**Who it is for**
- Foundries and machine shops that inspect castings such as cam covers. Today a person walks round each part with a scanner.
- They want a 3D scanning station on a cart: a six-axis collaborative arm with a laser scanner, a servo turntable and a calibration drawer.

**What it must do**
- Arm: 5 kg payload, joints at 180°/s.
- Turntable: 125 kg, its centre up to 100 mm off the axis, at 50°/s.
- Hold castings up to 300 × 500 mm with both sides in view. The views must join without alignment by hand.
- Present or stow the calibration plate in under 10 s, pushing a caught hand with no more than 100 N.
- On a power cut, the scanner sinks by no more than 50 mm.
- An emergency stop within reach at front and rear.

**What it must fit**
- Floor space: 1.75 × 0.95 m, drawer shut, arm aside.
- Loading height: 0.8 to 1.0 m.
- Under 230 kg empty; two people roll it.
- 230 V single phase, 900 W at peak.
- Arm foot: four 8.5 mm holes on a 132 mm circle, two 8 mm dowels. Tool face: ISO 9409-1-50-4-M6.
- Calibration plate: glass, 290 × 310 × 8 mm, 1.8 kg.
- Monitor: 585 mm wide, VESA 100.
- Room in the cart for the arm's control box and a PC, each up to 430 wide and 420 high.

**Surroundings**
- Inspection rooms beside the shop floor: fine dust, 10 to 35 °C.

**Volume, cost and shop**
- 150 stations a year.
- Factory cost up to €28,000, without control box and PC.
- We are small-series machine builders. No single tool may cost over €15,000, and two fitters assemble each station with hand tools.

---

**Two load cases on one cart**

The station has to carry a stretched arm and a heavy table. With links of 425 and 392 mm, the tool face stands at most 943 mm from the shoulder axis, so 5 kg gives 49 N × 0.94 m = 46 N m. I estimate that the arm's own weight adds about 54, which makes 100 N m at the shoulder. The table carries 1230 N, 100 mm off its axis: 123 N m of tilt.

Depth decides the layout. With the arm behind the table, half a platter, the 806 mm between the axes and half a foot come to 250 + 806 + 75 = 1131 mm, over the 950 allowed. So the arm stands at the left end of a 1200 × 600 mm base and the table at the right. A gantry would also work, but it adds a tall frame to a thing that people roll.

**The part carries its own reference**

To join the views I could buy a precise rotary table, or let the scanner find its place from markers. The price aim settles it. Two frames of 15 mm square aluminium bar, covered in reflective targets, turn with the casting, which six threaded rods hold between them. Neither table nor arm then has to be accurate, only steady. Between the wing nuts 342 × 565 mm stays clear.

**Six joints, two sizes**

I want one joint layout, so that the fitters learn one stack. A single size fails: a large joint weighs about 2.5 kg more than a small one, and three of them at the wrist add 7.5 × 9.81 × 0.85 = 63 N m. The shoulder would then need over 160 N m, and its peak is 150. So three joints are large and three small.

Each has a frameless motor and a hat-type strain wave reducer with its own crossed roller bearing, 101 to 1 with the flexspline held. A planetary gear of that ratio needs several stages and leaves less room for a hollow shaft. The large joint gives 67 N m rated, which is 67 / 101 = 0.66 N m at the rotor before losses, from a 1.4 N m motor. At 180°/s the rotor turns at 3030 rpm, and the winding is good for 3500. The small joints give 7.8 N m rated and 28 at peak. My scanner, about 2 kg at 0.27 m from the wrist axis, takes 5.3 N m of that.

For holding without power I use a sprung pin that rises between the four arms of a star wheel on the rotor. A friction brake of the same torque is bigger and heavier. The star sits in a slip clutch, so that a sudden catch doesn't load the gear without limit: 300 N × 0.2 × two faces × 16.5 mm = 2 N m, or 200 N m at the joint. The price is play. A rotor can turn up to 90° before it is caught, 0.9° at the joint.

The housings are sand cast in A356 and milled. Die casting would need a tool for each of four castings, and I don't expect any of them under €15,000; milling from solid wastes most of the block. The caps are moulded in PP, since a station takes three of each size, 450 a year. The upper arm is drawn 6061 tube, 86 × 3 mm, with bonded flanges; 150 N m stresses it to only 10 MPa, so I choose the size for stiffness. The forearm is 75 × 2.5 mm. Its root takes the elbow's torque as bending, so that spigot is 18 mm long, bonded, and held by ten M4.

**The scanner and its lead**

The arm's supply and bus leads run through the joints' cable tubes. The small tubes have a bore of 7 mm, and the scanner's data lead ends in a 12 mm connector, so its leads run outside in a 28 mm conduit. That costs range: with the conduit on, the controller holds the base to 90° in all and keeps the elbow bent by at least 42.5°. The wrist axis then reaches 762 mm from the shoulder instead of 817.

The scanner's shells are printed in PA12, because 150 pairs a year don't pay for moulds. An aluminium spine carries cameras and laser, and a metal bridge leads their heat into the cradle and the stem.

**A table 177 mm deep**

The base has a 12 mm floor plate and an 8 mm deck, 152 mm apart. Under the arm a 150 mm tube with walls of 17.5 ties the two together, because the deck alone would flex. The table plate stands on 90 mm pillars. An upright servo is 104 mm long without any gearbox, so mine lies flat and drives a 30 to 1 worm gearbox, then spur gears of 5 to 1. At 50°/s the motor turns at 1250 rpm. Reaching that speed in 0.2 s with the full load takes 4.4 rad/s² × 5.2 kg m² = 23 N m; the drive is rated at 50. The crossed roller bearing sees about 2.5 kN equivalent load and is good for 50.9 static.

The drawer runs 400 mm on ball slides. Its plate needs 365 mm to clear the front, so 35 are left over. A stepper with a lead screw of 8 mm a turn moves it at 80 mm/s. Its current is set for 75 N, and a stall reverses it.

**Cart, sheet and posts**

One extruded corner section makes all eight posts of base and cart, 1200 a year. The panels are bent steel channels with clinch nuts; stamping tools make no sense here. The cart rolls on four castors and works on four levelling feet, 1130 × 780 mm apart on steel bars, so that soft wheels don't let the arm rock it. If two feet carry everything, with control box and PC aboard and 125 kg 100 mm right of the table's axis, one takes 225 / 2 + 125 × 1005 / 1130 = 224 kg. Its bar sees 2194 N × 135 mm / 1500 mm³ = 197 MPa, under the 235 of its steel.

**Wires, assembly, service**

Wires cross the drawer's bay in a closed steel duct or lie clipped to the floor plate. PLC, safety relay and the 24 V supply sit on one rail behind the rear panel, which comes off with four screws. The fitters build the cart, then the base from its floor plate up. They stack each joint's drive outside its housing and join the arm from the base outward; the three wrist joints are built up on the tool flange first and go on as one piece. Scanner, fixture and monitor come last.

**Check against the brief**

- Payload: met in short moves; holding 5 kg at full stretch for long is to be tested. About 100 N m at the shoulder lies between the rated 67 and the peak 150. But 67 is rated for running at 2000 rpm; the catalogue limit for average torque at this size is 108, and the motor needs 100 / 101 = 1 N m, or 1.3 with a quarter lost in the gear, of its 1.4. With the load's centre 50 mm beyond the tool face, 49 N × 0.163 m = 8 N m also passes the wrist's rated 7.8, and its average limit of 11 leaves 3 for the wrist's own weight. That weight and my 54 N m for the arm must be checked, and the heat in the closed joints tested, because a larger reducer wouldn't fit these housings. Joint speed: the windings allow 180°/s; whether the power limit below leaves enough for it with 5 kg is to be checked.
- Turntable: 50°/s met; 125 kg met by the bearing, not yet shown for the platter. Its 120 N m peak would ask 24 N m of a gearbox rated at 20, so the servo drive must be limited to 100 N m at the table. A full load on the rim alone could bend the platter by about 1 mm, which is the home sensor's whole gap; heavy parts must stand near the middle. The bend with their centre 100 mm off the axis has to be worked out, and the platter thickened if it could touch the sensor.
- Castings: 300 × 500 mm fits. Under 460 mm high, a casting needs longer rods above than the 140 mm ones drawn. Under 350, it ends below the side rods' 450 mm (see loading height), and how to hold it is still to be designed. The top of a 500 mm casting stands 0.52 m above the shoulder and 0.81 m to the side, 0.96 m away, and the conduit leaves only 762 mm to the wrist, so full coverage is to be tested.
- Joining views by markers: to be tested.
- Drawer: time met, 5 s. The 75 N rests on the motor's current setting and is to be tested.
- Power cut: under 40 mm from the pins' play in all joints; slip at the catch, and how far the arm sinks before the pins rise, are to be tested.
- Stops: met, at the front right and rear left corners.
- Floor space: met, 1.58 × 0.84 m. Loading height: met, 893 mm at the platter and 893 + 100 = 993 mm at the foot of a 500 mm casting in the marker frames, if the levelling feet lift the cart by less than 7 mm. Such a casting sits right above the lower wing nuts, which end 100 mm over the platter, because the frames' posts are only 45 mm high; on 242 mm posts its foot would be 1.19 m up. So low, some rods have to be short. The two under the casting are 50 mm long and go in through holes in the foot plate. The side rods are 130 mm long: with a casting 300 mm wide their knobs end 300 mm from the table's axis, 5 mm short of the monitor. That is too little: the casting can stand 21 mm off centre, 1° of swivel brings the monitor's edge 5 mm nearer, and a finger could be caught. So the side rods must be clamped at least 450 mm over the platter. The monitor's top edge is 401 mm over it, and the knobs, 19 mm in radius, then pass 450 − 19 − 401 = 30 mm above. Whether the scanner still sees the lower edge is to be tested.
- Mass: I budgeted 176 kg, but the pieces add up to about 200. Still under 230; to be weighed, and rolled by two people as a test. The table must be empty when the cart rolls, but a casting may be forgotten, and on a sill two castors may carry everything. With the casting 100 mm right of the table's axis, as far right as one of them, that one takes 225 / 2 + 125 = 238 kg. Mine are good for 180: missed, so stronger ones must go in.
- Power: 720 W for the arm, 122 W at 24 V and 105 W at the table's 120 N m peak make 947 W before losses. All peaks at once pass 900 W: missed, unless the arm's supply is limited further. The control box must hold it below 900 − 122 − 105 = 673 W, at the price of slower starts; how far below has to be worked out from the losses and from the PC's draw, which isn't in this sum.
- Arm foot, tool face, plate and monitor mounts: met, with a 132 mm circle, ISO 9409-1-50-4-M6, 291 × 311 mm between the clips and VESA 100. Cart bays: met, 485 × 470 mm openings.
- Dust and temperature: to be tested. A V-ring seals the table and foam tape the caps, but the base takes its air through open slots in the floor plate, which must get a filter.
- Cost and tool prices: not costed, which must be done before release. Cast housings, printed shells, bent panels and the marker frames serve them.
- Two fitters with hand tools: not shown. How they lift the base onto the cart and press in the shafts has to be worked out.

**Not yet in the model below**

- Needed before release, as a setting in the control box: the arm's power limit.
- Needed by then too: castors for 238 kg, the air filter and the servo drive's torque limit.
- Needed whenever the table turns: the side rods at least 450 mm over the platter. They are drawn at 379 and 401 mm.
- Needed for lower castings: longer rods above for those under 460 mm, and another way to hold those under 350.

design.py (build123d, millimetres) builds the pieces and their assembly, and ends with product, the parts list, where each made piece names the folder of its shop programs. Its other words: bodies: what moves as one, the first standing still; joins: how the copies of a body hold; joints: a tree, each at 0 in the pose drawn; stops: copies that meet at the end of a range; couples: gears, screws, belts and cables; springs: their two ends; cables: drawn only; order: each copy with the way it comes from, and how far; show: about six seconds of the product at work; carries: the load of its use; yearly: how many are made in a year; spec: the ratings, loads, sizes and flows of such a product; drives: what moves each axis; tools: tool points with their payload; tolerances: datums, sizes and fits that matter, by piece. Part 1 of 6:

FILE: design.py
"""3D scanning station: a six-axis collaborative arm with a laser scanner, a servo turntable and a calibration drawer, on a cart."""

import math
from collections import defaultdict, namedtuple
from functools import cache
from types import SimpleNamespace

from build123d import *


# ------------------------------------------------------------------ sizes: threads and holes
PITCH = {2: 0.4, 3: 0.5, 4: 0.7, 5: 0.8, 6: 1, 8: 1.25, 12: 1.75}
CLEARANCE = {3: 3.4, 4: 4.5, 5: 5.5, 6: 6.6, 8: 9}
CAP_HEAD = {3: 5.5, 4: 7, 5: 8.5, 6: 10, 8: 13}
CLINCH = {3: (4.2, 6.3, 1.5), 4: (5.4, 7.9, 2)}  # self-clinching nuts: shank, body, height
LOCK_NUT = {4: (7, 3.2, 5), 5: (8, 4.7, 6.2), 12: (18, 10.8, 14.4)}  # ISO 10511: flats, thread, height
SUNK_HEAD = 2.24  # ISO 10642 head over thread diameter
UP, DOWN, LEFT, RIGHT, FRONT, REAR = (0, 0, 1), (0, 0, -1), (-1, 0, 0), (1, 0, 0), (0, -1, 0), (0, 1, 0)
ON_FLOOR = (Align.CENTER, Align.CENTER, Align.MIN)

# ------------------------------------------------------------------ sizes: base and cart
LENGTH, WIDTH, HEIGHT, CORNER_R, POST = 1200, 600, 177, 45, 75
CART_TOP, CART_T, CASTOR_H, CASTOR_TRAIL = 700, 10, 128, 30
DECK_T, FLOOR_T, PAD_H = 8, 12, 5
DECK = CART_TOP + HEIGHT
FLOOR = CART_TOP + PAD_H + FLOOR_T
PANEL_H, CART_PANEL_H = DECK - DECK_T - FLOOR, CART_TOP - 2 * CART_T - CASTOR_H
SHEET, CART_END_SHEET, FLANGE, FLANGE_SCREW = 2, 3, 22, 14
POST_PORTS, DECK_PORTS, POST_WALL = [(-67, -35), (-35, -67)], [(-51, -51), (-19, -19)], 4
REAR_PLAY, SEAM_STRIP, SEAM_SCREWS = 1, (30, 550, 3), [(8, 133 * k) for k in range(-2, 3)]
STOP_H, STOP_SLOPE = 60, 50
BAY_W, BAY_H, BAY_D, BAR_D, BAR_Y, BAR_Z = 270, 126, 66, 16, 13, 70  # 37 of room for the fingers behind the grips, and 2 between the left bay and the pedestal
BUTTON_X, BUTTON_PITCH, BUTTON_Z = 383, 39, PANEL_H - 50
FAN_X, INLET_X, INLET_DEPTH, SOCKET_Z, SOCKET_L, END_SOCKET_Y = 270, 470, 32, 45, 26, 173
CART_BOLTS = [(x, y) for x in (-330, 330) for y in (-245, 265)]
CASTORS = [(x, y) for x in (-440, 440) for y in (-266, 266)]
GLAND_XY, GLAND_THREAD, CONDUIT_D = (-518, 120), 13, 28
OUTRIGGER, OUTRIGGER_X, OUTRIGGER_FEET, OUTRIGGER_BOLTS = (40, 15), 565, (-430, 350), (-215, 0, 215)
RAIL_XY, RAIL_Z, RAIL_LENGTH, DRIVE_XY, ARM_PLUG_L, FEED_Z = (-367, 60), 62, 320, (340, 215), 25, 100
FEED_D, FEED_HOLE, FOOT_SOCKET_D, FOOT_SOCKET_L, FOOT_SOCKET_FLANGE, FOOT_SOCKET_PITCH, FOOT_PLUG_EXIT, SLACK_R = 9, 25, 23.6, 14, (34, 2.5), 26, (15, 17), 28
DUCT_Y, DUCT_Z, DUCT_W, DUCT_H, DUCT_FLANGE = 215, 108, 80, 38, 20  # the closed way for all wires across the drawer's bay
LOOM_X, LOOM_Z, SENSOR_LEAD_X = 219, 3.8, -120  # wires that lie on the floor plate
LANE_X, LANE_REAR, LANE_FRONT, LANE_END, LANE_PITCH = -196, 222, -228, -500, 5.5  # the front left socket's two leads run round the pedestal, clear of the handle bay
EARTHS = [(500, 215), (256, 168), (-284, 262), (500, 262)]  # for the inlet, the servo drive, the 24 V supply and the inlet panel

# ------------------------------------------------------------------ sizes: turntable
TABLE_X, TABLE_TURN = 340, -86
PLATTER_D, PLATTER_T, PLATTER_GAP, PLATTER_BORE, PLATTER_RINGS = 500, 12, 4, 40, (125, 175, 225)
PILLAR_D, PILLAR_H, PILLARS = 25, 90, [(x, y) for x in (-92, 92) for y in (-92, 55)]
TABLE_T, TABLE_RECESS, TABLE_OPENING = 12, 3, 134
TABLE_W, TABLE_L, TABLE_SHIFT, GUARD_H, GUARD_SCREW = 220, 260, 20, 59, 100
ROLLER_BORE, ROLLER_D, ROLLER_W = 80, 165, 22
TABLE_SEAT = ROLLER_D + 0.04  # cut in one set-up with the gearbox's seat: the two fix the gears' centre distance
FLAG_R, FLAG_D, FLAG_T, FLAG_SEAT, SENSOR_GAP, SENSOR_L, V_RING_W = 200, 16, 4, 2, 1, 34, 9  # the home flag runs between two rings of holes
MODULE, GEAR_TEETH, PINION_TEETH, BACKLASH, GEAR_LAND, GEAR_W, PINION_HUB, PINION_BORE = 2, 90, 18, 0.05, 2, 15, 27, 14
KEY_W, KEY_TO, GEARBOX_RATIO, GEARBOX_PILOT, GEARBOX_W, GEARBOX_SHAFT, WORM_OFFSET, WORM_R = 5, 9.3, 30, 55, 63, 35, 30, 8
PINION_Y = MODULE * (GEAR_TEETH + PINION_TEETH) / 2
TABLE_Z = FLOOR + PILLAR_H
GEAR_Z = TABLE_Z + TABLE_T - TABLE_RECESS + ROLLER_W
HUB_D, HUB_H = 100, DECK + PLATTER_GAP - GEAR_Z - GEAR_LAND - GEAR_W

# ------------------------------------------------------------------ sizes: marker fixture
FOOT_PLATE, FIXTURE_POST, FIXTURE_POST_X, FIXTURE_POST_H, SADDLE_T = (320, 140, 10), 45, 112, 45, 8
BAR, FRAME_Y, UPRIGHT_X, UPRIGHT_H, SPACER_X, FRAME_W = 15, 26, 200, 608, 214, 444
STRAP_T, STRAP_W, TONGUE_H, TONGUE_W = 6, 20, 4, 2 * FRAME_Y - BAR - 0.5  # the tongue runs between the two frames
FRAME_Z = FOOT_PLATE[2] + FIXTURE_POST_H + SADDLE_T
WORK_X, WORK_Z, ROD_X, ROD_Z = (-86, 135), (102, 580), (0, 72), (401, 379)  # the casting sits right above the lower wing nuts, to be loaded below 1 m

# ------------------------------------------------------------------ sizes: drawer
OPENING, STROKE, FRONT_T, SLIDE_T, SLIDE_L, SLIDE_Z = 356, 400, 10, 13, 550, 60
TRAY_W, TRAY_L, TRAY_Z = OPENING - 2 * SLIDE_T, 524, 80
TRAY_Y = -WIDTH / 2 + FRONT_T + 1 + TRAY_L / 2
PLATE, PLATE_Y, PLATE_PAD = (290, 310, 8), -90, 2
CLIPS = [p for side in (-1, 1) for p in [*((side * (PLATE[0] / 2 + 6.5), PLATE_Y + y) for y in (-75, 55, 140)), (0, PLATE_Y + side * (PLATE[1] / 2 + 6.5))]]
LEAD, LEAD_Z, LEAD_L, BRACKET_T, BUFFER_H = 8, 35, 440, 3, 12
NUT_Y = TRAY_Y + TRAY_L / 2
DRAWER_FLAG_X, DRAWER_FLAG_L, SENSOR_OUT = -56, 24, 11
DRAWER_SENSORS = (NUT_Y - STROKE + 8, NUT_Y + DRAWER_FLAG_L - 4)  # they switch 4 before the buffers

# ------------------------------------------------------------------ sizes: monitor
MONITOR, MONITOR_AT = (585, 327), (672, -275, DECK + 253)
MOUNT_T, MOUNT_W, MOUNT_Y, MOUNT_SCREWS = 5, 104, -202, [(y, z) for y in (-4, 36) for z in (-30, -70)]

# ------------------------------------------------------------------ sizes: arm
ARM_X, ARM_Y, ADAPTER_T = -455, -130, 8
SHOULDER_H, UPPER_ARM, FOREARM, WRIST_OFFSET, TOOL_REACH = 89.2, 425, 392.25, 109.15, 82.3
POSE = (-21, 7.5, 87.5, -5, 0, -62)  # base, shoulder from upright, elbow from straight, wrists 1 to 3
CONDUIT_LIMITS = ((-30, 60), (-45, 20), (-45, 60), (-130, 20), (-45, 45), (-30, 90))  # from that pose
FOOT_D, FOOT_T, FOOT_CIRCLE = 149, 12, 132
UPPER_TUBE_D, FOREARM_TUBE_D, FOREARM_WALL, TUBE_BRANCH, TUBE_PILOT_R, TUBE_FLANGE = 86, 75, 2.5, 67, 45.5, 4
UPPER_WALL, UPPER_LAP, TUBE_PIN = 3, 32, (4, 8)
ELBOW_BRANCH, ELBOW_LENGTH, ELBOW_CROWN, SLEEVE_COLLAR, SLEEVE_SCREW = 72, 119, 5.5, 2, 10
RATIO = 101  # hat-type strain wave gear, flexspline held

# The two joint sizes. Heights run along the axis from the seam toward the cap
LARGE = SimpleNamespace(
    name="Large", r=59.5, wall=4, mouth=2.3, branch_z=62.2, branch_x=73.6, branch_r=56.5, blend=3, window=(48, 41),
    rim_z=106, slant=14, top=130, cap_r=57, cap_edge=6, cap_floor=124, boss_z=89, boss_r=4.5, cap_screws=(51, 4, 45),
    m=4, spigot_r=50, spigot=12, spigot_bore_r=43, band=10, seam_screws=8, seam_screw=12, slide_t=2,
    face=6, ring_z=20, back=38, gear_r=55, out_r=42.5, flex_r=31.5, pilot_r=36, out_circle_r=38.5, gear_circle_r=51, screws=12, out_screw=14, gear_screw=35, o_ring=(66, 1.5),
    flange_t=4, seat=47, ledge=57, hub_end=52, can_r=46, can_floor=75, can_back=84, bearing=(21, 7), seal=(20, 5),
    stator_r=42.5, gap_r=31.5, rotor_r=25.5, stack=(55, 68), winding=5.5, rim=2.2, shaft_r=15, end_grip=0.02, tube_r=11, tube_wall=2, journal_r=10, tube_bearing=(12.5, 4), groove=0.7, circlip_t=1.5,
    pin_r=33, slot_r=51.5, star_arm=8, clutch_r=19, shim_r=20, seam_pin=(4, 12), stack_pin=(3, 16, 195), standoff_r=38, wire_d=2.4, phase_d=1.8, pole=3.5, pole_hole=1.9, plug=(5.2, 11.4, 17), plug_hole=13)
SMALL = SimpleNamespace(
    name="Small", r=38.5, wall=3.5, mouth=1.8, branch_z=43.65, branch_x=51, branch_r=37.5, blend=4, window=(30, 28),
    rim_z=70.5, slant=20, top=99, cap_r=35, cap_edge=6.5, cap_floor=90, boss_z=55, boss_r=3.8, cap_screws=(31.4, 3, 60),
    m=3, spigot_r=33, spigot=9, spigot_bore_r=27, band=8, seam_screws=6, seam_screw=8, slide_t=1.5,
    face=4, ring_z=14, back=27, gear_r=35, out_r=25, flex_r=17.7, pilot_r=20, out_circle_r=22, gear_circle_r=32, screws=8, out_screw=10, gear_screw=25, o_ring=(36.5, 1),
    flange_t=3, seat=33, ledge=40, hub_end=37, can_r=27.5, can_floor=52, can_back=59, bearing=(13, 5), seal=(12, 4),
    stator_r=25, gap_r=17.5, rotor_r=13, stack=(39, 47), winding=4, rim=1.6, shaft_r=8.5, end_grip=0.013, tube_r=5, tube_wall=1.5, journal_r=4.5, tube_bearing=(7, 3), groove=0.35, circlip_t=1,
    pin_r=19.4, slot_r=31.8, star_arm=4, clutch_r=10.5, shim_r=10.5, seam_pin=(3, 8), stack_pin=(2, 12, 90), standoff_r=22, wire_d=1.7, phase_d=1.3, pole=2.5, pole_hole=1.2, plug=(4.2, 8.4, 16), plug_hole=9.5)
# The forearm's root carries the elbow's torque as bending, so its spigot is long, bonded and held by ten M4
ROOT = SimpleNamespace(**{**vars(SMALL), "name": "Forearm", "m": 4, "spigot": 18, "band": 14, "seam_screws": 10, "seam_screw": 10})
CAP_WALL, BAND_T, STAR_T, WASHER_T, BOARD_T = 2, 1.3, 2, 1, 1.6
WAVE_T, WAVE_FREE, WAVE_SET, CAN_LIP = 1.5, 3, 0.3, 1  # the bearings' wave washer is squeezed by 1.5, and its room varies by 0.3
LEAD_IN, OUTPUT_WEB, SEAM_PIN_Z, NOTCH_PLAY = 0.5, 2, 4.5, 0.04
CAP_RIBS, RIB_W, RIB_H = [(5.5, 88), (17, 82)], 1.4, 0.6  # on the small cap: distance from its middle, and top
SEAT_GRIP, SEAT_PLAY = 0.006, 0.012  # bearing seats, on the radius: tight on the shaft, sliding in the housing
CAP_PILLAR, GASKET_GAP, GASKET_T = 33, 1, 1.5
SHIM_Z, STAR_Z, DISC_Z, BOARD_Z, UPPER_STANDOFF = 0.5, 9, 14.5, 20, 8  # heights above the motor can, and the length of the standoffs on the board
SPRING_H, SPRING_FREE, ENCODER_T, READER_T, READER_GAP = STAR_Z - SHIM_Z - 2 * WASHER_T, 11, 3.2, 2.6, 0.7
TRACK_OUT, DISC_LINES = 4, 80  # the motor encoder's track, from the shaft, and its lines for each mm of radius: one reader suits both discs
ENCODER_SLIDE = 1.3  # journal under the encoder ring, for setting its air gap
PIN_ANGLE, BRAKE_PLUG, MOTOR_PLUG, ENCODER_SCREW = 108, 152, 240, 210  # angles from the branch
BUS_PLUG, SUPPLY_TERMINAL, AXIS_SIDE, BRANCH_SIDE = 12, 33, 1, -1  # each link lead has one of both, on its side of the branch
ROD_HOLE, BRAKE_PLUG_SIZE, BUS_PLUG_SIZE = 4, (4.5, 6, 8), (3.2, 4.25, 6)
TERMINAL, TERMINAL_FRONT, TERMINAL_PITCH, TERMINAL_ENTRY, TERMINAL_HOLE = (7.6, 7, 9), 4.5, 3.5, 3, 1.2
PIN_D, PIN_L, PIN_NECK, PIN_BORE, PIN_TOP, PIN_STROKE, STAR_GAP = 7, 12.5, (2, 5), (4.5, 8), STAR_Z - 1, 3, 0.8  # the star's arms pass the pin's neck
GUIDE_D, GUIDE_SEAT, GUIDE_FLOOR, GUIDE_VENT = 11, 9, -5.8, 2
PIN_SPRING = SimpleNamespace(wire=0.25, d=4, coils=12, free=18, fitted=PIN_TOP - PIN_L + PIN_BORE[1] - GUIDE_FLOOR)
SOLENOID_D, SOLENOID_L, SOLENOID_Z, SOLENOID_POLE, PLUNGER, PLUNGER_ROD = 16, 13, 24, 3.5, (7, 6), 2.5
PLATE_Z = BOARD_Z + BOARD_T + UPPER_STANDOFF
FOOT_H, TOOL_H = SHOULDER_H - LARGE.branch_z, TOOL_REACH - SMALL.branch_z
ELBOW_Z = LARGE.branch_x - WRIST_OFFSET + SMALL.branch_z + SMALL.branch_x
UPPER_TUBE_L = UPPER_ARM - 2 * TUBE_BRANCH
FOREARM_TUBE_L = FOREARM - ELBOW_BRANCH - SMALL.branch_x - 2 * SLEEVE_COLLAR
UPPER_CLAMPS, FOREARM_CLAMPS, UPPER_BOSS, FOREARM_BOSS, HOLDER_H, WRIST_LEAN = (141, 318), (128, 266), 18, 10, 24.5, 22

# ------------------------------------------------------------------ sizes: scanner, from the tool flange
STEM_L, STEM_D, STEM_FLANGE, CRADLE_L, CRADLE_H, CRADLE_BACK, CRADLE_CHEEK, CLAMP_CHEEK = 120, 34, 7, 66, 82, 9, 7, 8
SCANNER_X, HANDLE_W, HANDLE_Z = 32, 46, (130, 205)
POD_X, POD_Z, POD_L, POD_TOE, BEZEL_T, GUIDE_X, SHELL = 89, 236, 126, 15, 6, (9.5, 13), 2.5
CAMERA, CAMERA_Z, SPINE_T, BOSS_Z = 29, -56, 4, 160
BRIDGE, BRIDGE_T, BRIDGE_Z, SCANNER_SPACER, LASER_WINDOW = (60, 42), 5, 170, (8, 38), (44, 14)
CRADLE_BOLTS, SHELL_SCREWS, LASER_AT, PROCESSOR_AT, LIGHT_DRIVER = (-20, 20), (22, 62), (-20, 186), (40, 183), (25, 10, 16)
SHELL_SEAMS, SEAM_W, RECESS = ([(2, 198), (36, 198), (52, 202), (70, 214), (76, 228)], [(2, 143), (50, 143), (80, 133), (132, 131)]), 0.8, 0.5  # along the front and the grip
LABEL_FIELD, COVER_SLOT = (14, 42, 2, -1, -46), (3.5, 56, 1.5, 17, -50)  # on a pod's side: width, length, corner and middle


# ------------------------------------------------------------------ features that many pieces share
Drilled = namedtuple("Drilled", "kind size at along depth blind pitch")


def holes(kind, size, points, along, depth, blind=False, pitch=None):
    """Holes of one kind: "clear", "sunk", "tapped" or "sunk and tapped" for a metric size, "plain" or "reamed" for a diameter."""
    return [Drilled(kind, size, Vector(p), Vector(along), depth, blind, pitch or PITCH.get(size)) for p in points]


def polar(r, angle, z=0):
    return Vector(r * math.cos(math.radians(angle)), r * math.sin(math.radians(angle)), z)


def circle(r, count, z=0, start=0):
    return [polar(r, start + 360 * k / count, z) for k in range(count)]


def level(points, z):
    return [Vector(*tuple(p)[:2], z) for p in points]


def radial(kind, size, r, count, z, depth):
    return [hole for k in range(count) for angle in [360 * (k + 0.5) / count] for hole in holes(kind, size, [polar(r, angle, z)], polar(-1, angle), depth)]


def drill_size(hole):
    if hole.kind in ("clear", "sunk"):
        return CLEARANCE[hole.size]
    return round(hole.size - hole.pitch + 0.001, 1) if "tapped" in hole.kind else hole.size


def drill(*groups):
    """Cuts holes in the piece that is being built. Blind ones end in the drill's point."""
    cutters = []
    for hole in (hole for group in groups for hole in group):
        core = drill_size(hole) / 2
        r = hole.size / 2 if "tapped" in hole.kind else core
        head = SUNK_HEAD * hole.size / 2
        side = [(head, -0.3), (head, 0), (r, head - r)] if "sunk" in hole.kind else [(r, -0.3)]
        if not hole.blind:
            side += [(r, hole.depth + 0.3), (0, hole.depth + 0.3)]
        elif hole.kind == "tapped":
            bottom = hole.depth + 3 * hole.pitch
            side += [(r, hole.depth), (core, hole.depth), (core, bottom), (0, bottom + 0.6 * core)]
        else:
            side += [(r, hole.depth), (0, hole.depth + 0.6 * r)]
        cutters.append(turn([(0, -0.3), *side], Mode.PRIVATE, Plane(hole.at, z_dir=hole.along)))
    add(cutters, mode=Mode.SUBTRACT)


def chamfered(profile):
    """The corners of a turned profile. A third number at a corner is its chamfer."""
    corners = []
    for before, corner, after in zip(profile[-1:] + profile, profile, profile[1:] + profile[:1]):
        if len(corner) == 2:
            corners.append(corner)
            continue
        for other in (before, after):
            share = corner[2] / math.dist(corner[:2], other[:2])
            corners.append((corner[0] + (other[0] - corner[0]) * share, corner[1] + (other[1] - corner[1]) * share))
    return corners


def turn(profile, mode=Mode.ADD, about=Plane.XY, rounded=False):
    """Revolves a profile of (radius, height) about a plane's normal. Its corners are chamfered, or rounded."""
    with BuildSketch(Plane(about.origin, x_dir=about.x_dir, z_dir=-about.y_dir)) as half:
        if rounded:
            add(outline(profile))
        else:
            Polygon(*chamfered(profile), align=None)
    return revolve(half.sketch, Axis(about.origin, about.z_dir), mode=mode)


def ring(inner, outer, low, high, chamfer=0):
    edge = (chamfer,) if chamfer else ()
    return [(inner, low, *(edge if inner else ())), (outer, low, *edge), (outer, high, *edge), (inner, high, *(edge if inner else ()))]


def outline(corners):
    """A polygon. A third number at a corner is its radius."""
    if sum(a[0] * b[1] - a[1] * b[0] for a, b in zip(corners, corners[1:] + corners[:1])) < 0:
        corners = corners[::-1]
    with BuildSketch() as shape:
        Polygon(*[corner[:2] for corner in corners], align=None)
        for corner in corners:
            if len(corner) == 3:
                fillet(shape.vertices().sort_by_distance((*corner[:2], 0))[0], corner[2])
    return shape.sketch


def slab(corners, thickness, plane=Plane.XY, mode=Mode.ADD):
    return extrude(plane * outline(corners), thickness, dir=plane.z_dir, mode=mode)


def oblong(width, height, r=0, x=0, y=0):
    return [(x + sx * width / 2, y + sy * height / 2, *((r,) if r else ())) for sx, sy in ((-1, -1), (1, -1), (1, 1), (-1, 1))]


Folded = namedtuple("Folded", "path width t")  # the sheet's middle line in (y, z), its width along x, and its thickness


def fold(sheet):
    """Sheet with square bends whose inside radius is its thickness."""
    points = [Vector(p) for p in sheet.path]
    normals = [Vector(a.Y - b.Y, b.X - a.X).normalized() for a, b in zip(points, points[1:])]
    faces = []
    for side in (1, -1):
        ends = [tuple(points[k] + normals[k] * side * sheet.t / 2)[:2] for k in (0, -1)]
        bends = [(*tuple(p + (a + b) * side * sheet.t / 2)[:2], sheet.t * (1 if a.cross(b).Z * side > 0 else 2)) for p, a, b in zip(points[1:], normals, normals[1:])]
        faces += [ends[0], *bends, ends[1]][::side]
    slab(faces, sheet.width, Plane.YZ.offset(-sheet.width / 2))


def turned(profile, *groups):
    """A turned piece with its drilled holes."""
    with BuildPart() as piece:
        turn(profile)
        if groups:
            drill(*groups)
    return piece.part


def flat(corners, thickness, *groups):
    """A piece of plate or bar with its drilled holes."""
    with BuildPart() as piece:
        slab(corners, thickness)
        if groups:
            drill(*groups)
    return piece.part


def folded(sheet, *groups):
    """A bent piece with its holes."""
    with BuildPart() as piece:
        fold(sheet)
        drill(*groups)
    return piece.part


def spot(frame, *point):
    return (frame * Pos(*point)).position


def way(frame, direction):
    return spot(frame, direction) - frame.position


# ------------------------------------------------------------------ arm: housings and caps
def branch_plane(z):
    return Plane((0, 0, z), x_dir=DOWN, z_dir=RIGHT)


def rim_plane(j, lift=0):
    return Plane(Pos(0, 0, j.rim_z + lift) * Rot(0, -j.slant, 0))


def seam_holes(j, frame=Location()):
    """The radial screws of a seam, in the piece that takes the spigot. The frame's z points out of its mouth."""
    return [hole._replace(at=spot(frame, hole.at), along=way(frame, hole.along)) for hole in radial("sunk", j.m, j.branch_r - 1, j.seam_screws, -j.band / 2, j.branch_r - 1 - j.spigot_r)]


def seam_pin_hole(j):
    return holes("reamed", j.seam_pin[0], [(j.spigot_r, 0, -SEAM_PIN_Z)], LEFT, j.spigot_r - j.spigot_bore_r)


def spigot_holes(j):
    return radial("tapped", j.m, j.spigot_r, j.seam_screws, -j.band / 2, j.spigot_r - j.spigot_bore_r) + seam_pin_hole(j)


def notch(j):
    """Width and depth of the notch in a socket's mouth that takes the spigot's pin and keeps the joint's zero."""
    return j.seam_pin[0] + NOTCH_PLAY, SEAM_PIN_Z + j.seam_pin[0] / 2 + 0.5


def cut_notch(j, frame=Location()):
    width, depth = notch(j)
    slab(oblong(10, width, x=j.spigot_r + 3), depth + 1, Plane(frame).offset(-depth), Mode.SUBTRACT)


def cut_socket(j, frame):
    """The bore for a spigot with its lead-in and notch, the step for the seam band and the radial screw holes."""
    turn([(0, -j.spigot - 0.3), (j.spigot_r, -j.spigot - 0.3), (j.spigot_r, -LEAD_IN), (j.spigot_r + LEAD_IN + 1, 1), (0, 1)], Mode.SUBTRACT, Plane(frame))
    cut_notch(j, frame)
    turn(ring(j.branch_r - 1, j.branch_r + 3, -j.band, 1), Mode.SUBTRACT, Plane(frame))
    drill(seam_holes(j, frame))


def branch_frame(z, length):
    return Location(branch_plane(z).offset(length))


def tee(barrel, branch, branch_z, blend, rounded=False):
    """A barrel with a branch that flows into it."""
    with BuildPart() as body:
        turn(barrel, about=Plane.XY.rotated((0, 0, 180)), rounded=rounded)
        turn(branch, about=branch_plane(branch_z))
        fillet([edge for edge in body.edges() if edge.geom_type not in (GeomType.LINE, GeomType.CIRCLE)], blend)
    return body.part


def cap_points(j, z):
    r, count, start = j.cap_screws
    return circle(r, count, z, start)


def housing_room(j, socket_r, reach=30):
    """The cored inside of a housing: gear pocket, ledge, motor room with the cap bosses, cable window and branch"""
    inner, room_r = j.r - j.wall, socket_r - 1.5
    with BuildPart() as room:
        turn(ring(0, room_r, math.sqrt(j.r**2 - (room_r - 6) ** 2), j.branch_x + reach), about=branch_plane(j.branch_z))
        turn(ring(0, j.r, 0, j.top), Mode.SUBTRACT, Plane.XY.rotated((0, 0, 180)))
        turn([(0, -reach), (j.gear_r - 1, -reach), (j.gear_r - 1, j.seat - 1.5, 1), (j.can_r - 1.5, j.seat - 1.5), (j.can_r - 1.5, j.ledge), (inner, j.ledge), (inner, j.top + reach), (0, j.top + reach)], about=Plane.XY.rotated((0, 0, 180)))
        slab(oblong(*j.window, 6, y=j.ledge + j.window[1] / 2), j.r + 2, Plane.YZ)
        with Locations(*cap_points(j, j.ledge - 1)):
            Cylinder(j.boss_r + 0.3, j.boss_z - j.ledge + 1, align=ON_FLOOR, mode=Mode.SUBTRACT)
    return room.part


def ledge_holes(j):
    return holes("tapped", j.m, circle(j.gear_circle_r, j.screws, j.seat, 0 if j is LARGE else 22.5), UP, j.ledge - j.seat)


def stack_pin_hole(j, z, depth, play=0.1, blind=False):
    """One dowel, tight in the motor can, lines up reducer, front flange, can and housing in the only right position."""
    d, _, angle = j.stack_pin
    return holes("plain" if play else "reamed", d + play, [polar(j.gear_circle_r, angle, z)], UP, depth, blind)


def ledge_pin_hole(j):
    return stack_pin_hole(j, j.seat, j.ledge - j.seat, 0.2)


def boss_holes(j):
    return holes("tapped", 3, cap_points(j, j.boss_z), DOWN, 7, blind=True)


TUBE_SCREWS = circle(50.5, 10, start=18)
BRANCH_HOLES = holes("tapped", 4, [spot(branch_frame(LARGE.branch_z, TUBE_BRANCH), p) for p in TUBE_SCREWS], LEFT, 7.2, blind=True)


def bore_end(j):
    """The small motor seat is bored on past the cap bosses, which stand close to the can."""
    return (j.ledge if j is LARGE else j.boss_z) + 1


def housing(j, length, socket_r):
    """A joint housing with its barrel machined and its rim slanted for the cap."""
    with BuildPart() as piece:
        add(tee(ring(0, j.r, j.mouth, j.top), ring(0, j.branch_r, 0, length), j.branch_z, j.blend))
        split(bisect_by=rim_plane(j, -GASKET_GAP), keep=Keep.BOTTOM)
        add(housing_room(j, socket_r), mode=Mode.SUBTRACT)
        turn([(0, 0), (j.gear_r + 0.5, 0), (j.gear_r + 0.5, j.seat), (j.can_r, j.seat, LEAD_IN), (j.can_r, bore_end(j)), (0, bore_end(j))], Mode.SUBTRACT)
        drill(ledge_holes(j), ledge_pin_hole(j), boss_holes(j))
    return piece.part


def make_socket_housing(j):
    """Base and wrist housings: the branch takes the next spigot."""
    with BuildPart() as piece:
        add(housing(j, j.branch_x, j.spigot_r))
        cut_socket(j, branch_frame(j.branch_z, j.branch_x))
    return piece.part


def make_base_housing():
    return make_socket_housing(LARGE)


def make_wrist_housing():
    return make_socket_housing(SMALL)


def make_arm_housing():
    """Shoulder and elbow housings: the branch takes the upper tube's flange."""
    with BuildPart() as piece:
        add(housing(LARGE, TUBE_BRANCH, TUBE_PILOT_R))
        turn(ring(0, TUBE_PILOT_R, TUBE_BRANCH - TUBE_FLANGE, TUBE_BRANCH + 1), Mode.SUBTRACT, branch_plane(LARGE.branch_z))
        drill(BRANCH_HOLES)
    return piece.part


ELBOW_SOCKET = branch_frame(-ELBOW_Z, ELBOW_BRANCH)


def crown(inset):
    """The shallow dome that closes the elbow's barrel."""
    r, end = LARGE.branch_r - inset, inset - ELBOW_LENGTH
    return [(0, end), (r / 2, end + 0.7, 200), (r, end + ELBOW_CROWN, 11 - inset)]


def elbow_skin(stock=0):
    """The elbow's outside. The pattern has stock on both mouths."""
    return tee([*crown(0), (LARGE.branch_r, stock), (0, stock)], ring(0, SMALL.branch_r, 0, ELBOW_BRANCH + stock), -ELBOW_Z, 6, rounded=True)


def elbow_room(reach=30):
    inner, mouth_r = LARGE.branch_r - LARGE.wall, LARGE.spigot_r - 1.5
    barrel = [*crown(LARGE.wall), (inner, -20), (mouth_r, -15), (mouth_r, reach), (0, reach)]
    return tee(barrel, ring(0, SMALL.spigot_r - 1.5, 0, ELBOW_BRANCH + reach), -ELBOW_Z, 5, rounded=True)


def make_elbow():
    with BuildPart() as piece:
        add(elbow_skin())
        add(elbow_room(), mode=Mode.SUBTRACT)
        cut_socket(LARGE, Location())
        cut_socket(ROOT, ELBOW_SOCKET)
    return piece.part


def rim_section(j, r, lift):
    with BuildSketch(rim_plane(j, lift)) as section:
        Ellipse(r / math.cos(math.radians(j.slant)), r)
    return section.sketch


def cap_dome(j, inset, lift):
    """The dome from the slanted rim to the flat top, with a scallop for each screw."""
    with BuildPart() as dome:
        with BuildSketch(Plane.XY.offset(j.top - inset), mode=Mode.PRIVATE) as top:
            Circle(j.cap_r - inset)
        loft([rim_section(j, j.r - inset, lift), top.sketch], ruled=True)
        fillet(dome.faces().sort_by(Axis.Z)[-1].edges(), j.cap_edge - inset)
        with BuildSketch(Plane.XY.offset(j.cap_floor - inset)):
            with PolarLocations(j.cap_screws[0] + 6, *j.cap_screws[1:]):
                SlotCenterToCenter(12, 6.4 + 1.5 * inset)
        extrude(amount=14, taper=-2, mode=Mode.SUBTRACT)
    return dome.part


def cap_ribs(j):
    """Four low ribs on the cap's tall side."""
    with BuildPart() as ribs:
        for y, top in CAP_RIBS:
            for side in (-1, 1):
                slab(oblong(j.r / 2, RIB_W, x=-j.r, y=side * y), top)
        add(cap_dome(j, -RIB_H, 1), mode=Mode.INTERSECT)
    return ribs.part


def cap_skin(j):
    with BuildPart() as skin:
        add(cap_dome(j, 0, 2))
        extrude(rim_section(j, j.r + 0.7, 0), 2, dir=UP)
        if j is SMALL:
            add(cap_ribs(j))
    return skin.part


def cap_holes(j):
    return holes("clear", 3, cap_points(j, j.cap_floor), DOWN, CAP_WALL)


def make_cap(j):
    with BuildPart() as piece:
        add(cap_skin(j))
        add(cap_dome(j, CAP_WALL, -0.5), mode=Mode.SUBTRACT)
        drill(cap_holes(j))
    return piece.part


def make_cap_gasket(j):
    """Foam tape on the housing's rim. The cap stops on its pillars and squeezes it by a third."""
    with BuildPart() as piece:
        extrude(rim_section(j, j.r, -GASKET_GAP), GASKET_T, dir=UP)
        turn(ring(0, j.r - 3, 0, j.top), Mode.SUBTRACT)
    return piece.part


def make_seam_band(j):
    """It is stretched onto its step."""
    return turned(ring(j.branch_r - BAND_T, j.branch_r, -j.band, -0.2))


def make_slide_ring(j):
    return turned(ring(j.gear_r - 0.3, j.r - 0.3, 0, j.slide_t))


# ------------------------------------------------------------------ arm: what a joint hides
def gland_z(j):
    return j.face - 0.8 * j.o_ring[1]


def output_profile(j):
    gland_r, gland = j.o_ring[0] / 2 + j.o_ring[1], gland_z(j)
    return [(j.journal_r + 0.01, -OUTPUT_WEB, 0.3), (j.spigot_bore_r, -OUTPUT_WEB), (j.spigot_bore_r, -j.spigot, 0.5), (j.spigot_r - 0.02, -j.spigot, 0.8), (j.spigot_r - 0.02, 0), (j.gear_r - 0.5, 0), (j.gear_r - 0.5, j.face + 3, 0.5),
            (j.out_r, j.face + 3, 0.5), (j.out_r, j.face), (gland_r, j.face), (gland_r, gland), (j.journal_r + 0.01, gland, 0.2)]


def output_holes(j):
    return holes("clear", j.m, circle(j.out_circle_r, j.screws, -OUTPUT_WEB), UP, j.face + OUTPUT_WEB)


def make_output_flange(j):
    return turned(output_profile(j), output_holes(j), spigot_holes(j))


def encoder_z(j):
    return j.can_back + PLATE_Z - READER_T - READER_GAP - ENCODER_T


def journal_z(j):
    return encoder_z(j) - ENCODER_SLIDE


def tube_top(j):
    return j.can_back + PLATE_Z + j.tube_bearing[1]


def tube_profile(j):
    """Its shoulder seats on the output flange. The rear journal carries the encoder ring and runs in a ball bearing."""
    bore_r, r = j.tube_r - j.tube_wall, j.journal_r - 0.005
    return [(bore_r, -OUTPUT_WEB, 0.3), (r, -OUTPUT_WEB, 0.3), (r, gland_z(j)), (j.tube_r, gland_z(j)), (j.tube_r, journal_z(j)), (r, journal_z(j)), (r, tube_top(j), 0.3), (bore_r, tube_top(j), 0.3)]


def make_cable_tube(j):
    return turned(tube_profile(j))


def gear_holes(j, z, depth):
    return holes("clear", j.m, level([hole.at for hole in ledge_holes(j)], z), UP, depth)


def front_profile(j):
    bearing_r, width, seal_r, plate = j.bearing[0] + SEAT_PLAY, j.bearing[1], j.seal[0], j.back + j.flange_t
    return [(j.shaft_r + 1, j.back - 1.5), (j.pilot_r - 0.02, j.back - 1.5, 0.4), (j.pilot_r - 0.02, j.back), (j.gear_r, j.back, 0.3), (j.gear_r, plate, 0.3), (j.stator_r, plate), (j.stator_r, plate + 3, 0.5),
            (j.bearing[0] + 3, plate + 3), (j.bearing[0] + 3, j.hub_end, 0.5), (bearing_r, j.hub_end, 0.4), (bearing_r, j.hub_end - width), (seal_r, j.hub_end - width, 0.3), (seal_r, j.back + 0.5), (j.shaft_r + 1, j.back + 0.5)]


def front_holes(j):
    return gear_holes(j, j.back, j.flange_t) + stack_pin_hole(j, j.back, j.flange_t)


def make_front_flange(j):
    return turned(front_profile(j), front_holes(j))


def rear_bearing_z(j):
    return j.can_back - CAN_LIP - WAVE_T - j.bearing[1]


def can_profile(j):
    bearing_r, mouth, bore_r, wall_r = j.bearing[0] + SEAT_PLAY, j.back + j.flange_t, j.stator_r + 0.025, j.stator_r - j.rim + 0.6
    stop = j.can_back - CAN_LIP
    return [(bore_r, mouth, 0.5), (j.gear_r, mouth, 0.3), (j.gear_r, j.seat, 0.5), (j.can_r - 0.02, j.seat), (j.can_r - 0.02, j.ledge - 1), (j.can_r - 0.7, j.ledge), (j.can_r - 0.7, j.can_back, 0.8), (j.bearing[0] - 2.5, j.can_back),
            (j.bearing[0] - 2.5, stop), (bearing_r, stop), (bearing_r, j.can_floor, 0.4), (wall_r, j.can_floor), (wall_r, j.stack[1]), (bore_r, j.stack[1])]


def standoff_points(j, z):
    return circle(j.standoff_r, 3, z, 60)


def plug_place(j, angle):
    """The motor plugs in below the drive board, all else above it, under the cap. The poles stand in a row along y."""
    return Rot(0, 0, angle) * Pos(j.standoff_r - 0.8, 0, j.can_back + BOARD_Z) * (Rot(180, 0, 0) if angle == MOTOR_PLUG else Pos(0, 0, BOARD_T))


def pin_place(j, z=0):
    return Pos(polar(j.pin_r, PIN_ANGLE, j.can_back + z))


def can_holes(j):
    """For the cartridge's screws and dowel, the standoffs and the brake pin's guide. The stator's plug passes the last one."""
    mouth, depth, plug_r = j.back + j.flange_t, j.can_back - j.can_floor, j.stator_r - j.rim + 0.5 - j.plug_hole / 2
    return (gear_holes(j, mouth, j.seat - mouth) + stack_pin_hole(j, mouth, j.seat - mouth, 0) + holes("tapped", 3, standoff_points(j, j.can_back), DOWN, depth)
            + holes("reamed", GUIDE_SEAT, [pin_place(j).position], DOWN, depth) + holes("plain", j.plug_hole, [polar(plug_r, MOTOR_PLUG, j.can_back)], DOWN, depth))


def make_motor_can(j):
    return turned(can_profile(j), can_holes(j))


def circlip_z(j):
    return j.can_back + STAR_Z + STAR_T + WASHER_T


def circlip_groove(j):
    """Radius and both flanks, to DIN 471: 26.6 x 1.6 on the 28 shaft, 14.3 x 1.1 on the 15."""
    return j.shaft_r - 1 - j.groove, circlip_z(j) - 0.1, circlip_z(j) + j.circlip_t


def shaft_end_r(j):
    """The front end is pressed into the wave generator. The small shaft's thin wall takes the lighter fit, H7/r5."""
    return j.shaft_r - 1 + j.end_grip


def shaft_profile(j):
    bore_r, end_r, tail_r, seat_r, shoulder_r, (low, high) = j.tube_r + 0.5, shaft_end_r(j), j.shaft_r - 1, j.shaft_r + SEAT_GRIP, j.shaft_r + 1.3, j.stack
    groove_r, near, far = circlip_groove(j)
    return [(bore_r, j.face + 2, 0.3), (end_r, j.face + 2, 0.5), (end_r, j.face + 14), (seat_r, j.face + 14, 0.4), (seat_r, j.hub_end), (shoulder_r, j.hub_end), (shoulder_r, low - 1.2), (j.rotor_r + 1.5, low - 1.2),
            (j.rotor_r + 1.5, low), (j.rotor_r - 0.02, low), (j.rotor_r - 0.02, high, 0.5), (shoulder_r, high), (shoulder_r, rear_bearing_z(j)), (seat_r, rear_bearing_z(j)), (seat_r, j.can_back + SHIM_Z, 0.3), (tail_r, j.can_back + SHIM_Z),
            (tail_r, near), (groove_r, near), (groove_r, far), (tail_r, far), (tail_r, j.can_back + DISC_Z + 3, 0.4), (bore_r, j.can_back + DISC_Z + 3, 0.3)]


def shaft_flats(j):
    """Distance from the axis, and lower end, of the two flats that drive the friction washers."""
    return j.shaft_r - 1.2 - j.groove, j.can_back + STAR_Z - WASHER_T - 1.5


def make_rotor_shaft(j):
    across, low = shaft_flats(j)
    with BuildPart() as piece:
        turn(shaft_profile(j))
        for side in (-1, 1):
            slab(oblong(2 * j.shaft_r, 4, y=side * (across + 2)), BOARD_Z, Plane.XY.offset(low), Mode.SUBTRACT)
    return piece.part


def make_brake_star(j):
    hub_r, tip_r = j.pin_r - PIN_D, j.pin_r - PIN_NECK[0] / 2 - STAR_GAP
    with BuildPart() as piece:
        with BuildSketch() as star:
            Circle(hub_r)
            with PolarLocations(0, 2, PIN_ANGLE + 45, 180):
                RectangleRounded(2 * tip_r, j.star_arm, 1)
            fillet([corner for corner in star.vertices() if abs(math.hypot(corner.X, corner.Y) - hub_r) < 0.01 and abs(corner.Y) > 0.01], 1.5)
            Circle(j.shaft_r - 0.85, mode=Mode.SUBTRACT)
        extrude(amount=STAR_T)
    return piece.part


def make_friction_washer(j):
    """One on each side of the star. They run dry, at a friction of 0.2."""
    with BuildSketch() as bore:
        Circle(j.shaft_r - 0.85)
        Rectangle(2 * j.shaft_r, 2 * shaft_flats(j)[0] + 0.2, mode=Mode.INTERSECT)
    with BuildPart() as piece:
        turn(ring(0, j.clutch_r, 0, WASHER_T))
        extrude(bore.sketch, WASHER_T, mode=Mode.SUBTRACT)
    return piece.part


def make_brake_shim(j):
    return turned(ring(j.shaft_r - 0.97, j.shim_r, 0, WASHER_T))


def make_drive_board(j):
    """The brake solenoid's rod passes through it."""
    leads = [spot(plug_place(j, side * SUPPLY_TERMINAL), 0, k * TERMINAL_PITCH / 2) for side in (AXIS_SIDE, BRANCH_SIDE) for k in (-1, 1)]
    poles = [spot(plug_place(j, MOTOR_PLUG), 0, k * j.pole) for k in (-1, 0, 1)]
    groups = ((3.2, standoff_points(j, 0)), (ROD_HOLE, [pin_place(j).position]), (TERMINAL_HOLE, leads), (j.pole_hole, poles))
    return turned(ring(j.tube_r + 1, j.can_r - 0.5, 0, BOARD_T), *(holes("plain", d, level(points, 0), UP, BOARD_T) for d, points in groups))


def plate_holes(j):
    return holes("clear", 3, standoff_points(j, j.tube_bearing[1]), DOWN, j.tube_bearing[1])


def plate_seat(j):
    return holes("reamed", 2 * j.tube_bearing[0], [(0, 0, j.tube_bearing[1])], DOWN, j.tube_bearing[1])


def solenoid_seat(j):
    return holes("tapped", SOLENOID_D, [polar(j.pin_r, PIN_ANGLE, j.tube_bearing[1])], DOWN, j.tube_bearing[1], pitch=1)


def make_rear_plate(j):
    """Carries the cable tube's bearing, the output encoder's reader and the brake solenoid. It centres itself on the tube before its screws are tightened."""
    with BuildPart() as piece:
        with BuildSketch():
            Circle(j.tube_r + 9)
            with PolarLocations(j.standoff_r / 2, 3, 60):
                SlotCenterToCenter(j.standoff_r, 7.5)
            with PolarLocations(j.pin_r / 2, 1, PIN_ANGLE):
                SlotCenterToCenter(j.pin_r, SOLENOID_D + 6)
        extrude(amount=j.tube_bearing[1])
        drill(plate_holes(j), plate_seat(j), solenoid_seat(j))
    return piece.part


def tube_track(j, play):
    """The balls are a ridge on the inner ring"""
    r, width = j.journal_r + 0.9 + play, j.tube_bearing[1]
    return [(r, 0), (r, width / 2 - 0.7), (r + 0.7, width / 2), (r, width / 2 + 0.7), (r, width)]


def make_tube_bearing_inner_ring(j):
    return turned([(j.journal_r, 0, 0.15), *tube_track(j, 0), (j.journal_r, j.tube_bearing[1], 0.15)])


def make_tube_bearing_outer_ring(j):
    return turned([(j.tube_bearing[0], 0, 0.3), (*j.tube_bearing, 0.3), *tube_track(j, 0.05)[::-1]])


def make_grommet(j):
    """Lines the cable tube's mouth, where the wires bend."""
    r = j.tube_r - j.tube_wall
    return turned([(r - 0.4, -3), (r + 0.1, -3, 0.2), (r + 0.1, 0), (r + 0.9, 0), (r + 0.9, 0.6), (r - 0.4, 0.6, 0.4)])


def raceway(j, r):
    middle = (j.ring_z + j.back - 3) / 2
    return [(r, middle - 2.5), (r + 2.5, middle), (r, middle + 2.5)]


def make_reducer_flexspline(j):
    """The hat-shaped flexspline on the outer ring of the crossed roller bearing."""
    bore_r = j.out_r + 0.05
    return turned([(j.gear_r, j.ring_z), (j.gear_r, j.back), (j.pilot_r, j.back), (j.pilot_r, j.back - 2), (j.flex_r - 0.6, j.back - 2), (j.flex_r - 0.6, j.face + 1), (j.flex_r, j.face + 1), (j.flex_r, j.back - 2.8),
                   (bore_r, j.back - 2.8), *raceway(j, bore_r)[::-1], (bore_r, j.ring_z)], gear_holes(j, j.ring_z, j.back - j.ring_z), stack_pin_hole(j, j.back - 4, 4))


def spline_holes(j):
    return holes("tapped", j.m, circle(j.out_circle_r, j.screws, j.face), UP, 2 * j.m, blind=True)


def make_reducer_circular_spline(j):
    """The output: the circular spline on the inner ring of the crossed roller bearing."""
    r = j.out_r - 0.01
    return turned([(j.flex_r + 0.1, j.face), (r, j.face, 0.5), *raceway(j, r), (r, j.back - 3.5), (j.flex_r + 0.1, j.back - 3.5)], spline_holes(j))


def make_reducer_wave_generator(j):
    r, low = j.flex_r - 0.65, j.face + 2
    return turned([(j.shaft_r - 1, low), (r, low), (r, low + 7), (j.shaft_r + 3, low + 7), (j.shaft_r + 3, low + 12), (j.shaft_r - 1, low + 12, 0.5)])


def make_motor_stator(j):
    return turned(ring(j.gap_r, j.stator_r, *j.stack), holes("plain", (j.stator_r - j.gap_r) / 2, circle((j.gap_r + j.stator_r - j.rim) / 2 + 0.2, 18, j.stack[0]), UP, j.stack[1] - j.stack[0]))


def make_motor_windings(j):
    with BuildPart() as piece:
        for low in (j.stack[0] - j.winding, j.stack[1]):
            turn(ring(j.gap_r + 0.4, j.stator_r - j.rim, low, low + j.winding, 0.6))
        with Locations(*circle((j.gap_r + j.stator_r - j.rim) / 2 + 0.2, 18, j.stack[0])):
            Cylinder((j.stator_r - j.gap_r) / 4 - 0.1, j.stack[1] - j.stack[0], align=ON_FLOOR)
    return piece.part


def make_motor_rotor(j):
    with BuildPart() as piece:
        turn(ring(j.rotor_r, j.gap_r - 0.6, *j.stack))
        with Locations((0, 0, j.stack[0])), PolarLocations(j.gap_r, 20):  # gaps between the magnets
            Box(5, 0.6, j.stack[1] - j.stack[0], align=ON_FLOOR, mode=Mode.SUBTRACT)
    return piece.part


def ball_track(j, r):
    """The balls are a ridge on the inner ring"""
    width = j.bearing[1]
    return [(r, 0), (r, width / 2 - 1.2), (r + 1.2, width / 2), (r, width / 2 + 1.2), (r, width)]


def make_bearing_inner_ring(j):
    return turned([(j.shaft_r, 0, 0.3), *ball_track(j, j.shaft_r + 1.5), (j.shaft_r, j.bearing[1], 0.3)])


def make_bearing_outer_ring(j):
    return turned([(j.bearing[0], 0, 0.3), (*j.bearing, 0.3), *ball_track(j, j.shaft_r + 1.55)[::-1]])


def make_bearing_wave_washer(j):
    """It is drawn as a cone, without its waves"""
    inner, outer, strip = j.bearing[0] - 2.3, j.bearing[0] - 0.4, 0.6
    return turned([(inner, -WAVE_SET), (inner + strip, -WAVE_SET), (outer, WAVE_T), (outer - strip, WAVE_T)])


def make_shaft_seal(j):
    """Its open side and lip face the gear, whose warm air presses the lip on."""
    r, lip_r, width, web = j.seal[0] + 0.1, j.shaft_r - 0.3, j.seal[1], j.seal[1] - 1.2
    return turned([(lip_r, 1.2), (lip_r, 0.5), (j.shaft_r + 1.2, 0.5), (j.shaft_r + 1.6, web), (r - 1, web), (r - 1, 0), (r, 0, 0.3), (r, width), (j.shaft_r + 0.8, width)])


def make_felt_seal(j):
    """Keeps the gear's grease out of the gap between rotor shaft and cable tube. The shaft's end squeezes it by a fifth."""
    return turned(ring(0.96 * j.tube_r, j.shaft_r - 1, gland_z(j), j.face + 2.7))


def make_o_ring(j):
    with BuildPart() as piece:
        Torus(sum(j.o_ring) / 2, j.o_ring[1] / 2)
    return piece.part


def make_brake_spring(j):
    """Clamps the star between its washers, to slip at 200 or 30 N m at the joint. Its turns are drawn as cones, without their waves"""
    inner, turns = j.shaft_r - 0.8, 4
    strip = (j.clutch_r - inner) / 4
    zigzag = [(j.clutch_r - strip if k % 2 else inner, k * (SPRING_H + WAVE_SET) / turns) for k in range(turns + 1)]
    return turned(zigzag + [(r + strip, z) for r, z in zigzag[::-1]])


def make_circlip(j):
    with BuildPart() as piece:
        turn(ring(circlip_groove(j)[0], j.shaft_r + 1.5, 0, j.circlip_t))
        slab(oblong(2, 10, y=j.shaft_r), j.circlip_t, mode=Mode.SUBTRACT)
    return piece.part


# The brake is drawn released: the solenoid on the rear plate holds the pin's shoulder 1 under the star. Without power the spring lifts the shoulder between the star's arms.
# The spring gives 0.35 to 0.53 N against 0.05 N of pin and plunger; the solenoid 1.2 N at the start of its stroke and 2 N when it holds.
PIN_PROFILE = [(PIN_BORE[0] / 2, 0), (PIN_D / 2 - 0.03, 0, 0.3), (PIN_D / 2 - 0.03, PIN_L, 0.2), (PIN_NECK[0] / 2, PIN_L), (PIN_NECK[0] / 2, PIN_L + PIN_NECK[1], 0.2),
               (0, PIN_L + PIN_NECK[1]), (0, PIN_BORE[1]), (PIN_BORE[0] / 2, PIN_BORE[1])]
GUIDE_REAMED = GUIDE_FLOOR + 0.6
GUIDE_PROFILE = [(GUIDE_VENT / 2, GUIDE_FLOOR - 1), (GUIDE_SEAT / 2 - 0.02, GUIDE_FLOOR - 1, 0.4), (GUIDE_SEAT / 2 - 0.02, 0), (GUIDE_D / 2, 0), (GUIDE_D / 2, PIN_TOP, 0.3), (PIN_D / 2, PIN_TOP, 0.3),
                 (PIN_D / 2, GUIDE_REAMED), (PIN_D / 2 - 0.1, GUIDE_REAMED), (PIN_D / 2 - 0.1, GUIDE_FLOOR), (GUIDE_VENT / 2, GUIDE_FLOOR)]


def make_brake_pin():
    return turned(PIN_PROFILE)


def make_pin_guide():
    """Takes the star's side load, 80 N at most, on 9.5 of the lifted pin."""
    return turned(GUIDE_PROFILE)


def make_pin_spring():
    return turned(ring(PIN_SPRING.d / 2 - PIN_SPRING.wire, PIN_SPRING.d / 2, 0, PIN_SPRING.fitted))

def make_brake_solenoid():
    """With its plunger pressed home it is screwed down until the star runs free, and one turn more. Then its nut locks it."""
    rod_r, bore_r, lip = PLUNGER_ROD / 2 + 0.05, PLUNGER[0] / 2 + 0.05, SOLENOID_POLE + PLUNGER[1] + PIN_STROKE
    return turned([(rod_r, 0), (SOLENOID_D / 2, 0, 0.5), (SOLENOID_D / 2, SOLENOID_L, 0.4), (2, SOLENOID_L), (2, lip), (bore_r, lip), (bore_r, SOLENOID_POLE), (rod_r, SOLENOID_POLE)])


def make_brake_plunger():
    """With the cap off it can be pressed through the solenoid's top, which frees the joint."""
    tip, top = PIN_TOP + PIN_NECK[1] - SOLENOID_Z, SOLENOID_POLE + PLUNGER[1]
    return turned([(0, tip), (PLUNGER_ROD / 2, tip, 0.2), (PLUNGER_ROD / 2, SOLENOID_POLE), (PLUNGER[0] / 2, SOLENOID_POLE), (PLUNGER[0] / 2, top), (0, top)])


def make_motor_encoder_disc(j):
    r = j.shaft_r - 1
    return turned([(r + 0.04, 0, 0.3), (r + 2.5, 0), (r + 2.5, 2), (r + 7, 2), (r + 7, 3), (r + 0.04, 3)])


def encoder_screw_hole(j, r=None):
    r = r or j.tube_r + 5
    return holes("tapped", 2, [polar(r, ENCODER_SCREW, ENCODER_T / 2)], polar(-1, ENCODER_SCREW), r - j.journal_r)


def make_output_encoder_ring(j):
    """It is slid up against a feeler of 0.7 under the reader, and its set screw holds it there. Its run-out is calibrated against the motor encoder."""
    return turned(ring(j.journal_r, j.tube_r + 5, 0, ENCODER_T), encoder_screw_hole(j))


def make_motor_encoder_reader():
    return flat(oblong(4, 6), 1.6)


def make_output_encoder_reader():
    return flat(oblong(8, 10, 1), READER_T)


def connector(width, length, height):
    """A keyed header with its plug in it."""
    with BuildPart() as piece:
        slab(oblong(width, length), 0.6 * height)
        slab(oblong(width - 0.6, length - 0.6), height)
        slab(oblong(1.6, 2, x=width / 2), height - 2, Plane.XY.offset(2))
    return piece.part


def make_supply_terminal():
    """Ferrules go in from outside, and its screws are turned from above."""
    depth, width, height = TERMINAL
    with BuildPart() as piece:
        slab(oblong(depth, width, x=TERMINAL_FRONT - depth / 2), height)
        with Locations((0, 0, height)), GridLocations(1, TERMINAL_PITCH, 1, 2):
            Cylinder(1.3, 3, mode=Mode.SUBTRACT)
    return piece.part


def make_bus_connector():
    """Its plug passes the smallest grommet."""
    return connector(*BUS_PLUG_SIZE)


def loop_z(j):
    return j.top - CAP_WALL - j.wire_d


def make_lead_clamp(j, wire_d):
    """Holds the twisting leads on the rear plate, so that their terminals take no load."""
    across = Plane.YZ.offset(j.tube_r + 4)
    height = loop_z(j) + j.wire_d / 2 + 0.6 - tube_top(j)
    with BuildPart() as piece:
        slab(oblong(3 * j.wire_d + 2.4, height, y=tube_top(j) + height / 2), 4, across)
        slab(oblong(3 * j.wire_d + 0.4, wire_d - 0.2, 0.5, y=loop_z(j)), 4, across, Mode.SUBTRACT)
    return piece.part


def make_motor_connector(j):
    return connector(*j.plug)


def make_brake_connector():
    return connector(*BRAKE_PLUG_SIZE)


def make_standoff(length, flats=5.5):
    with BuildPart() as piece:
        with BuildSketch():
            RegularPolygon(flats / 2, 6, major_radius=False, rotation=30)
        extrude(amount=length)
        turn(ring(0, 1.5, -5, 0))
        turn(ring(0, 1.5, length - 6.5, length), Mode.SUBTRACT)
    return piece.part


def make_long_standoff():
    return make_standoff(BOARD_Z)


def make_short_standoff():
    return make_standoff(UPPER_STANDOFF)


def make_cap_pillar():
    return make_standoff(CAP_PILLAR, 4.5)


# ------------------------------------------------------------------ arm: foot, tubes and tool flange
def socket_profile(j):
    return [(j.branch_r, -j.band), (j.branch_r - 1, -j.band), (j.branch_r - 1, 0), (j.spigot_r, 0, LEAD_IN), (j.spigot_r, -j.spigot - 0.5)]


def turned_socket(j, profile, *groups):
    with BuildPart() as piece:
        turn(profile)
        cut_notch(j)
        drill(seam_holes(j), *groups)
    return piece.part


# The foot: four holes of 8.5 on a 132 circle and two dowel holes of 8.
FOOT_PROFILE = [(44, -FOOT_H, 1), (FOOT_D / 2, -FOOT_H, 0.5), (FOOT_D / 2, FOOT_T - FOOT_H, 1.5), (LARGE.branch_r, FOOT_T - FOOT_H), *socket_profile(LARGE), (44, -LARGE.spigot - 0.5)]
FOOT_BOLTS, FOOT_DOWELS = circle(FOOT_CIRCLE / 2, 4, start=45), circle(FOOT_CIRCLE / 2, 2)
FOOT_HOLES = holes("plain", 8.5, level(FOOT_BOLTS, FOOT_T - FOOT_H), DOWN, FOOT_T)
FOOT_DOWEL_HOLES = holes("reamed", 8, level(FOOT_DOWELS, -FOOT_H), UP, 8, blind=True)


def make_foot():
    return turned_socket(LARGE, FOOT_PROFILE, FOOT_HOLES, FOOT_DOWEL_HOLES)


# The upper tube is drawn tube. A flange is bonded into each end, and two flush dowels clock and secure it
UPPER_BORE_R = UPPER_TUBE_D / 2 - UPPER_WALL
TUBE_FLANGE_PROFILE = [(UPPER_BORE_R - 4, -3, 0.5), (TUBE_PILOT_R - 0.03, -3, 0.5), (TUBE_PILOT_R - 0.03, 0), (LARGE.branch_r - 0.5, 0), (LARGE.branch_r - 0.5, TUBE_FLANGE, 0.5),
                       (UPPER_BORE_R - 0.1, TUBE_FLANGE), (UPPER_BORE_R - 0.1, TUBE_FLANGE + UPPER_LAP, 1), (UPPER_BORE_R - 4, TUBE_FLANGE + UPPER_LAP, 0.5)]
TUBE_FLANGE_HOLES = holes("clear", 4, level(TUBE_SCREWS, TUBE_FLANGE), DOWN, TUBE_FLANGE)
TUBE_PIN_Z = TUBE_FLANGE + UPPER_LAP / 2
TUBE_FLANGE_PINS = radial("reamed", TUBE_PIN[0], UPPER_BORE_R, 2, TUBE_PIN_Z, 4)
UPPER_TUBE_HOLES = [hole for z in (TUBE_PIN_Z, UPPER_TUBE_L - TUBE_PIN_Z) for hole in radial("reamed", TUBE_PIN[0], UPPER_TUBE_D / 2, 2, z, UPPER_WALL)]
UPPER_TUBE_PROFILE = ring(UPPER_BORE_R, UPPER_TUBE_D / 2, TUBE_FLANGE, UPPER_TUBE_L - TUBE_FLANGE)


def make_upper_tube():
    return turned(UPPER_TUBE_PROFILE, UPPER_TUBE_HOLES)


def make_tube_flange():
    return turned(TUBE_FLANGE_PROFILE, TUBE_FLANGE_HOLES, TUBE_FLANGE_PINS)


SLEEVE_R = FOREARM_TUBE_D / 2 - FOREARM_WALL
FOREARM_HOLES = [hole for z in (SLEEVE_SCREW, FOREARM_TUBE_L - SLEEVE_SCREW) for hole in radial("clear", 3, FOREARM_TUBE_D / 2, 4, z, FOREARM_WALL)]
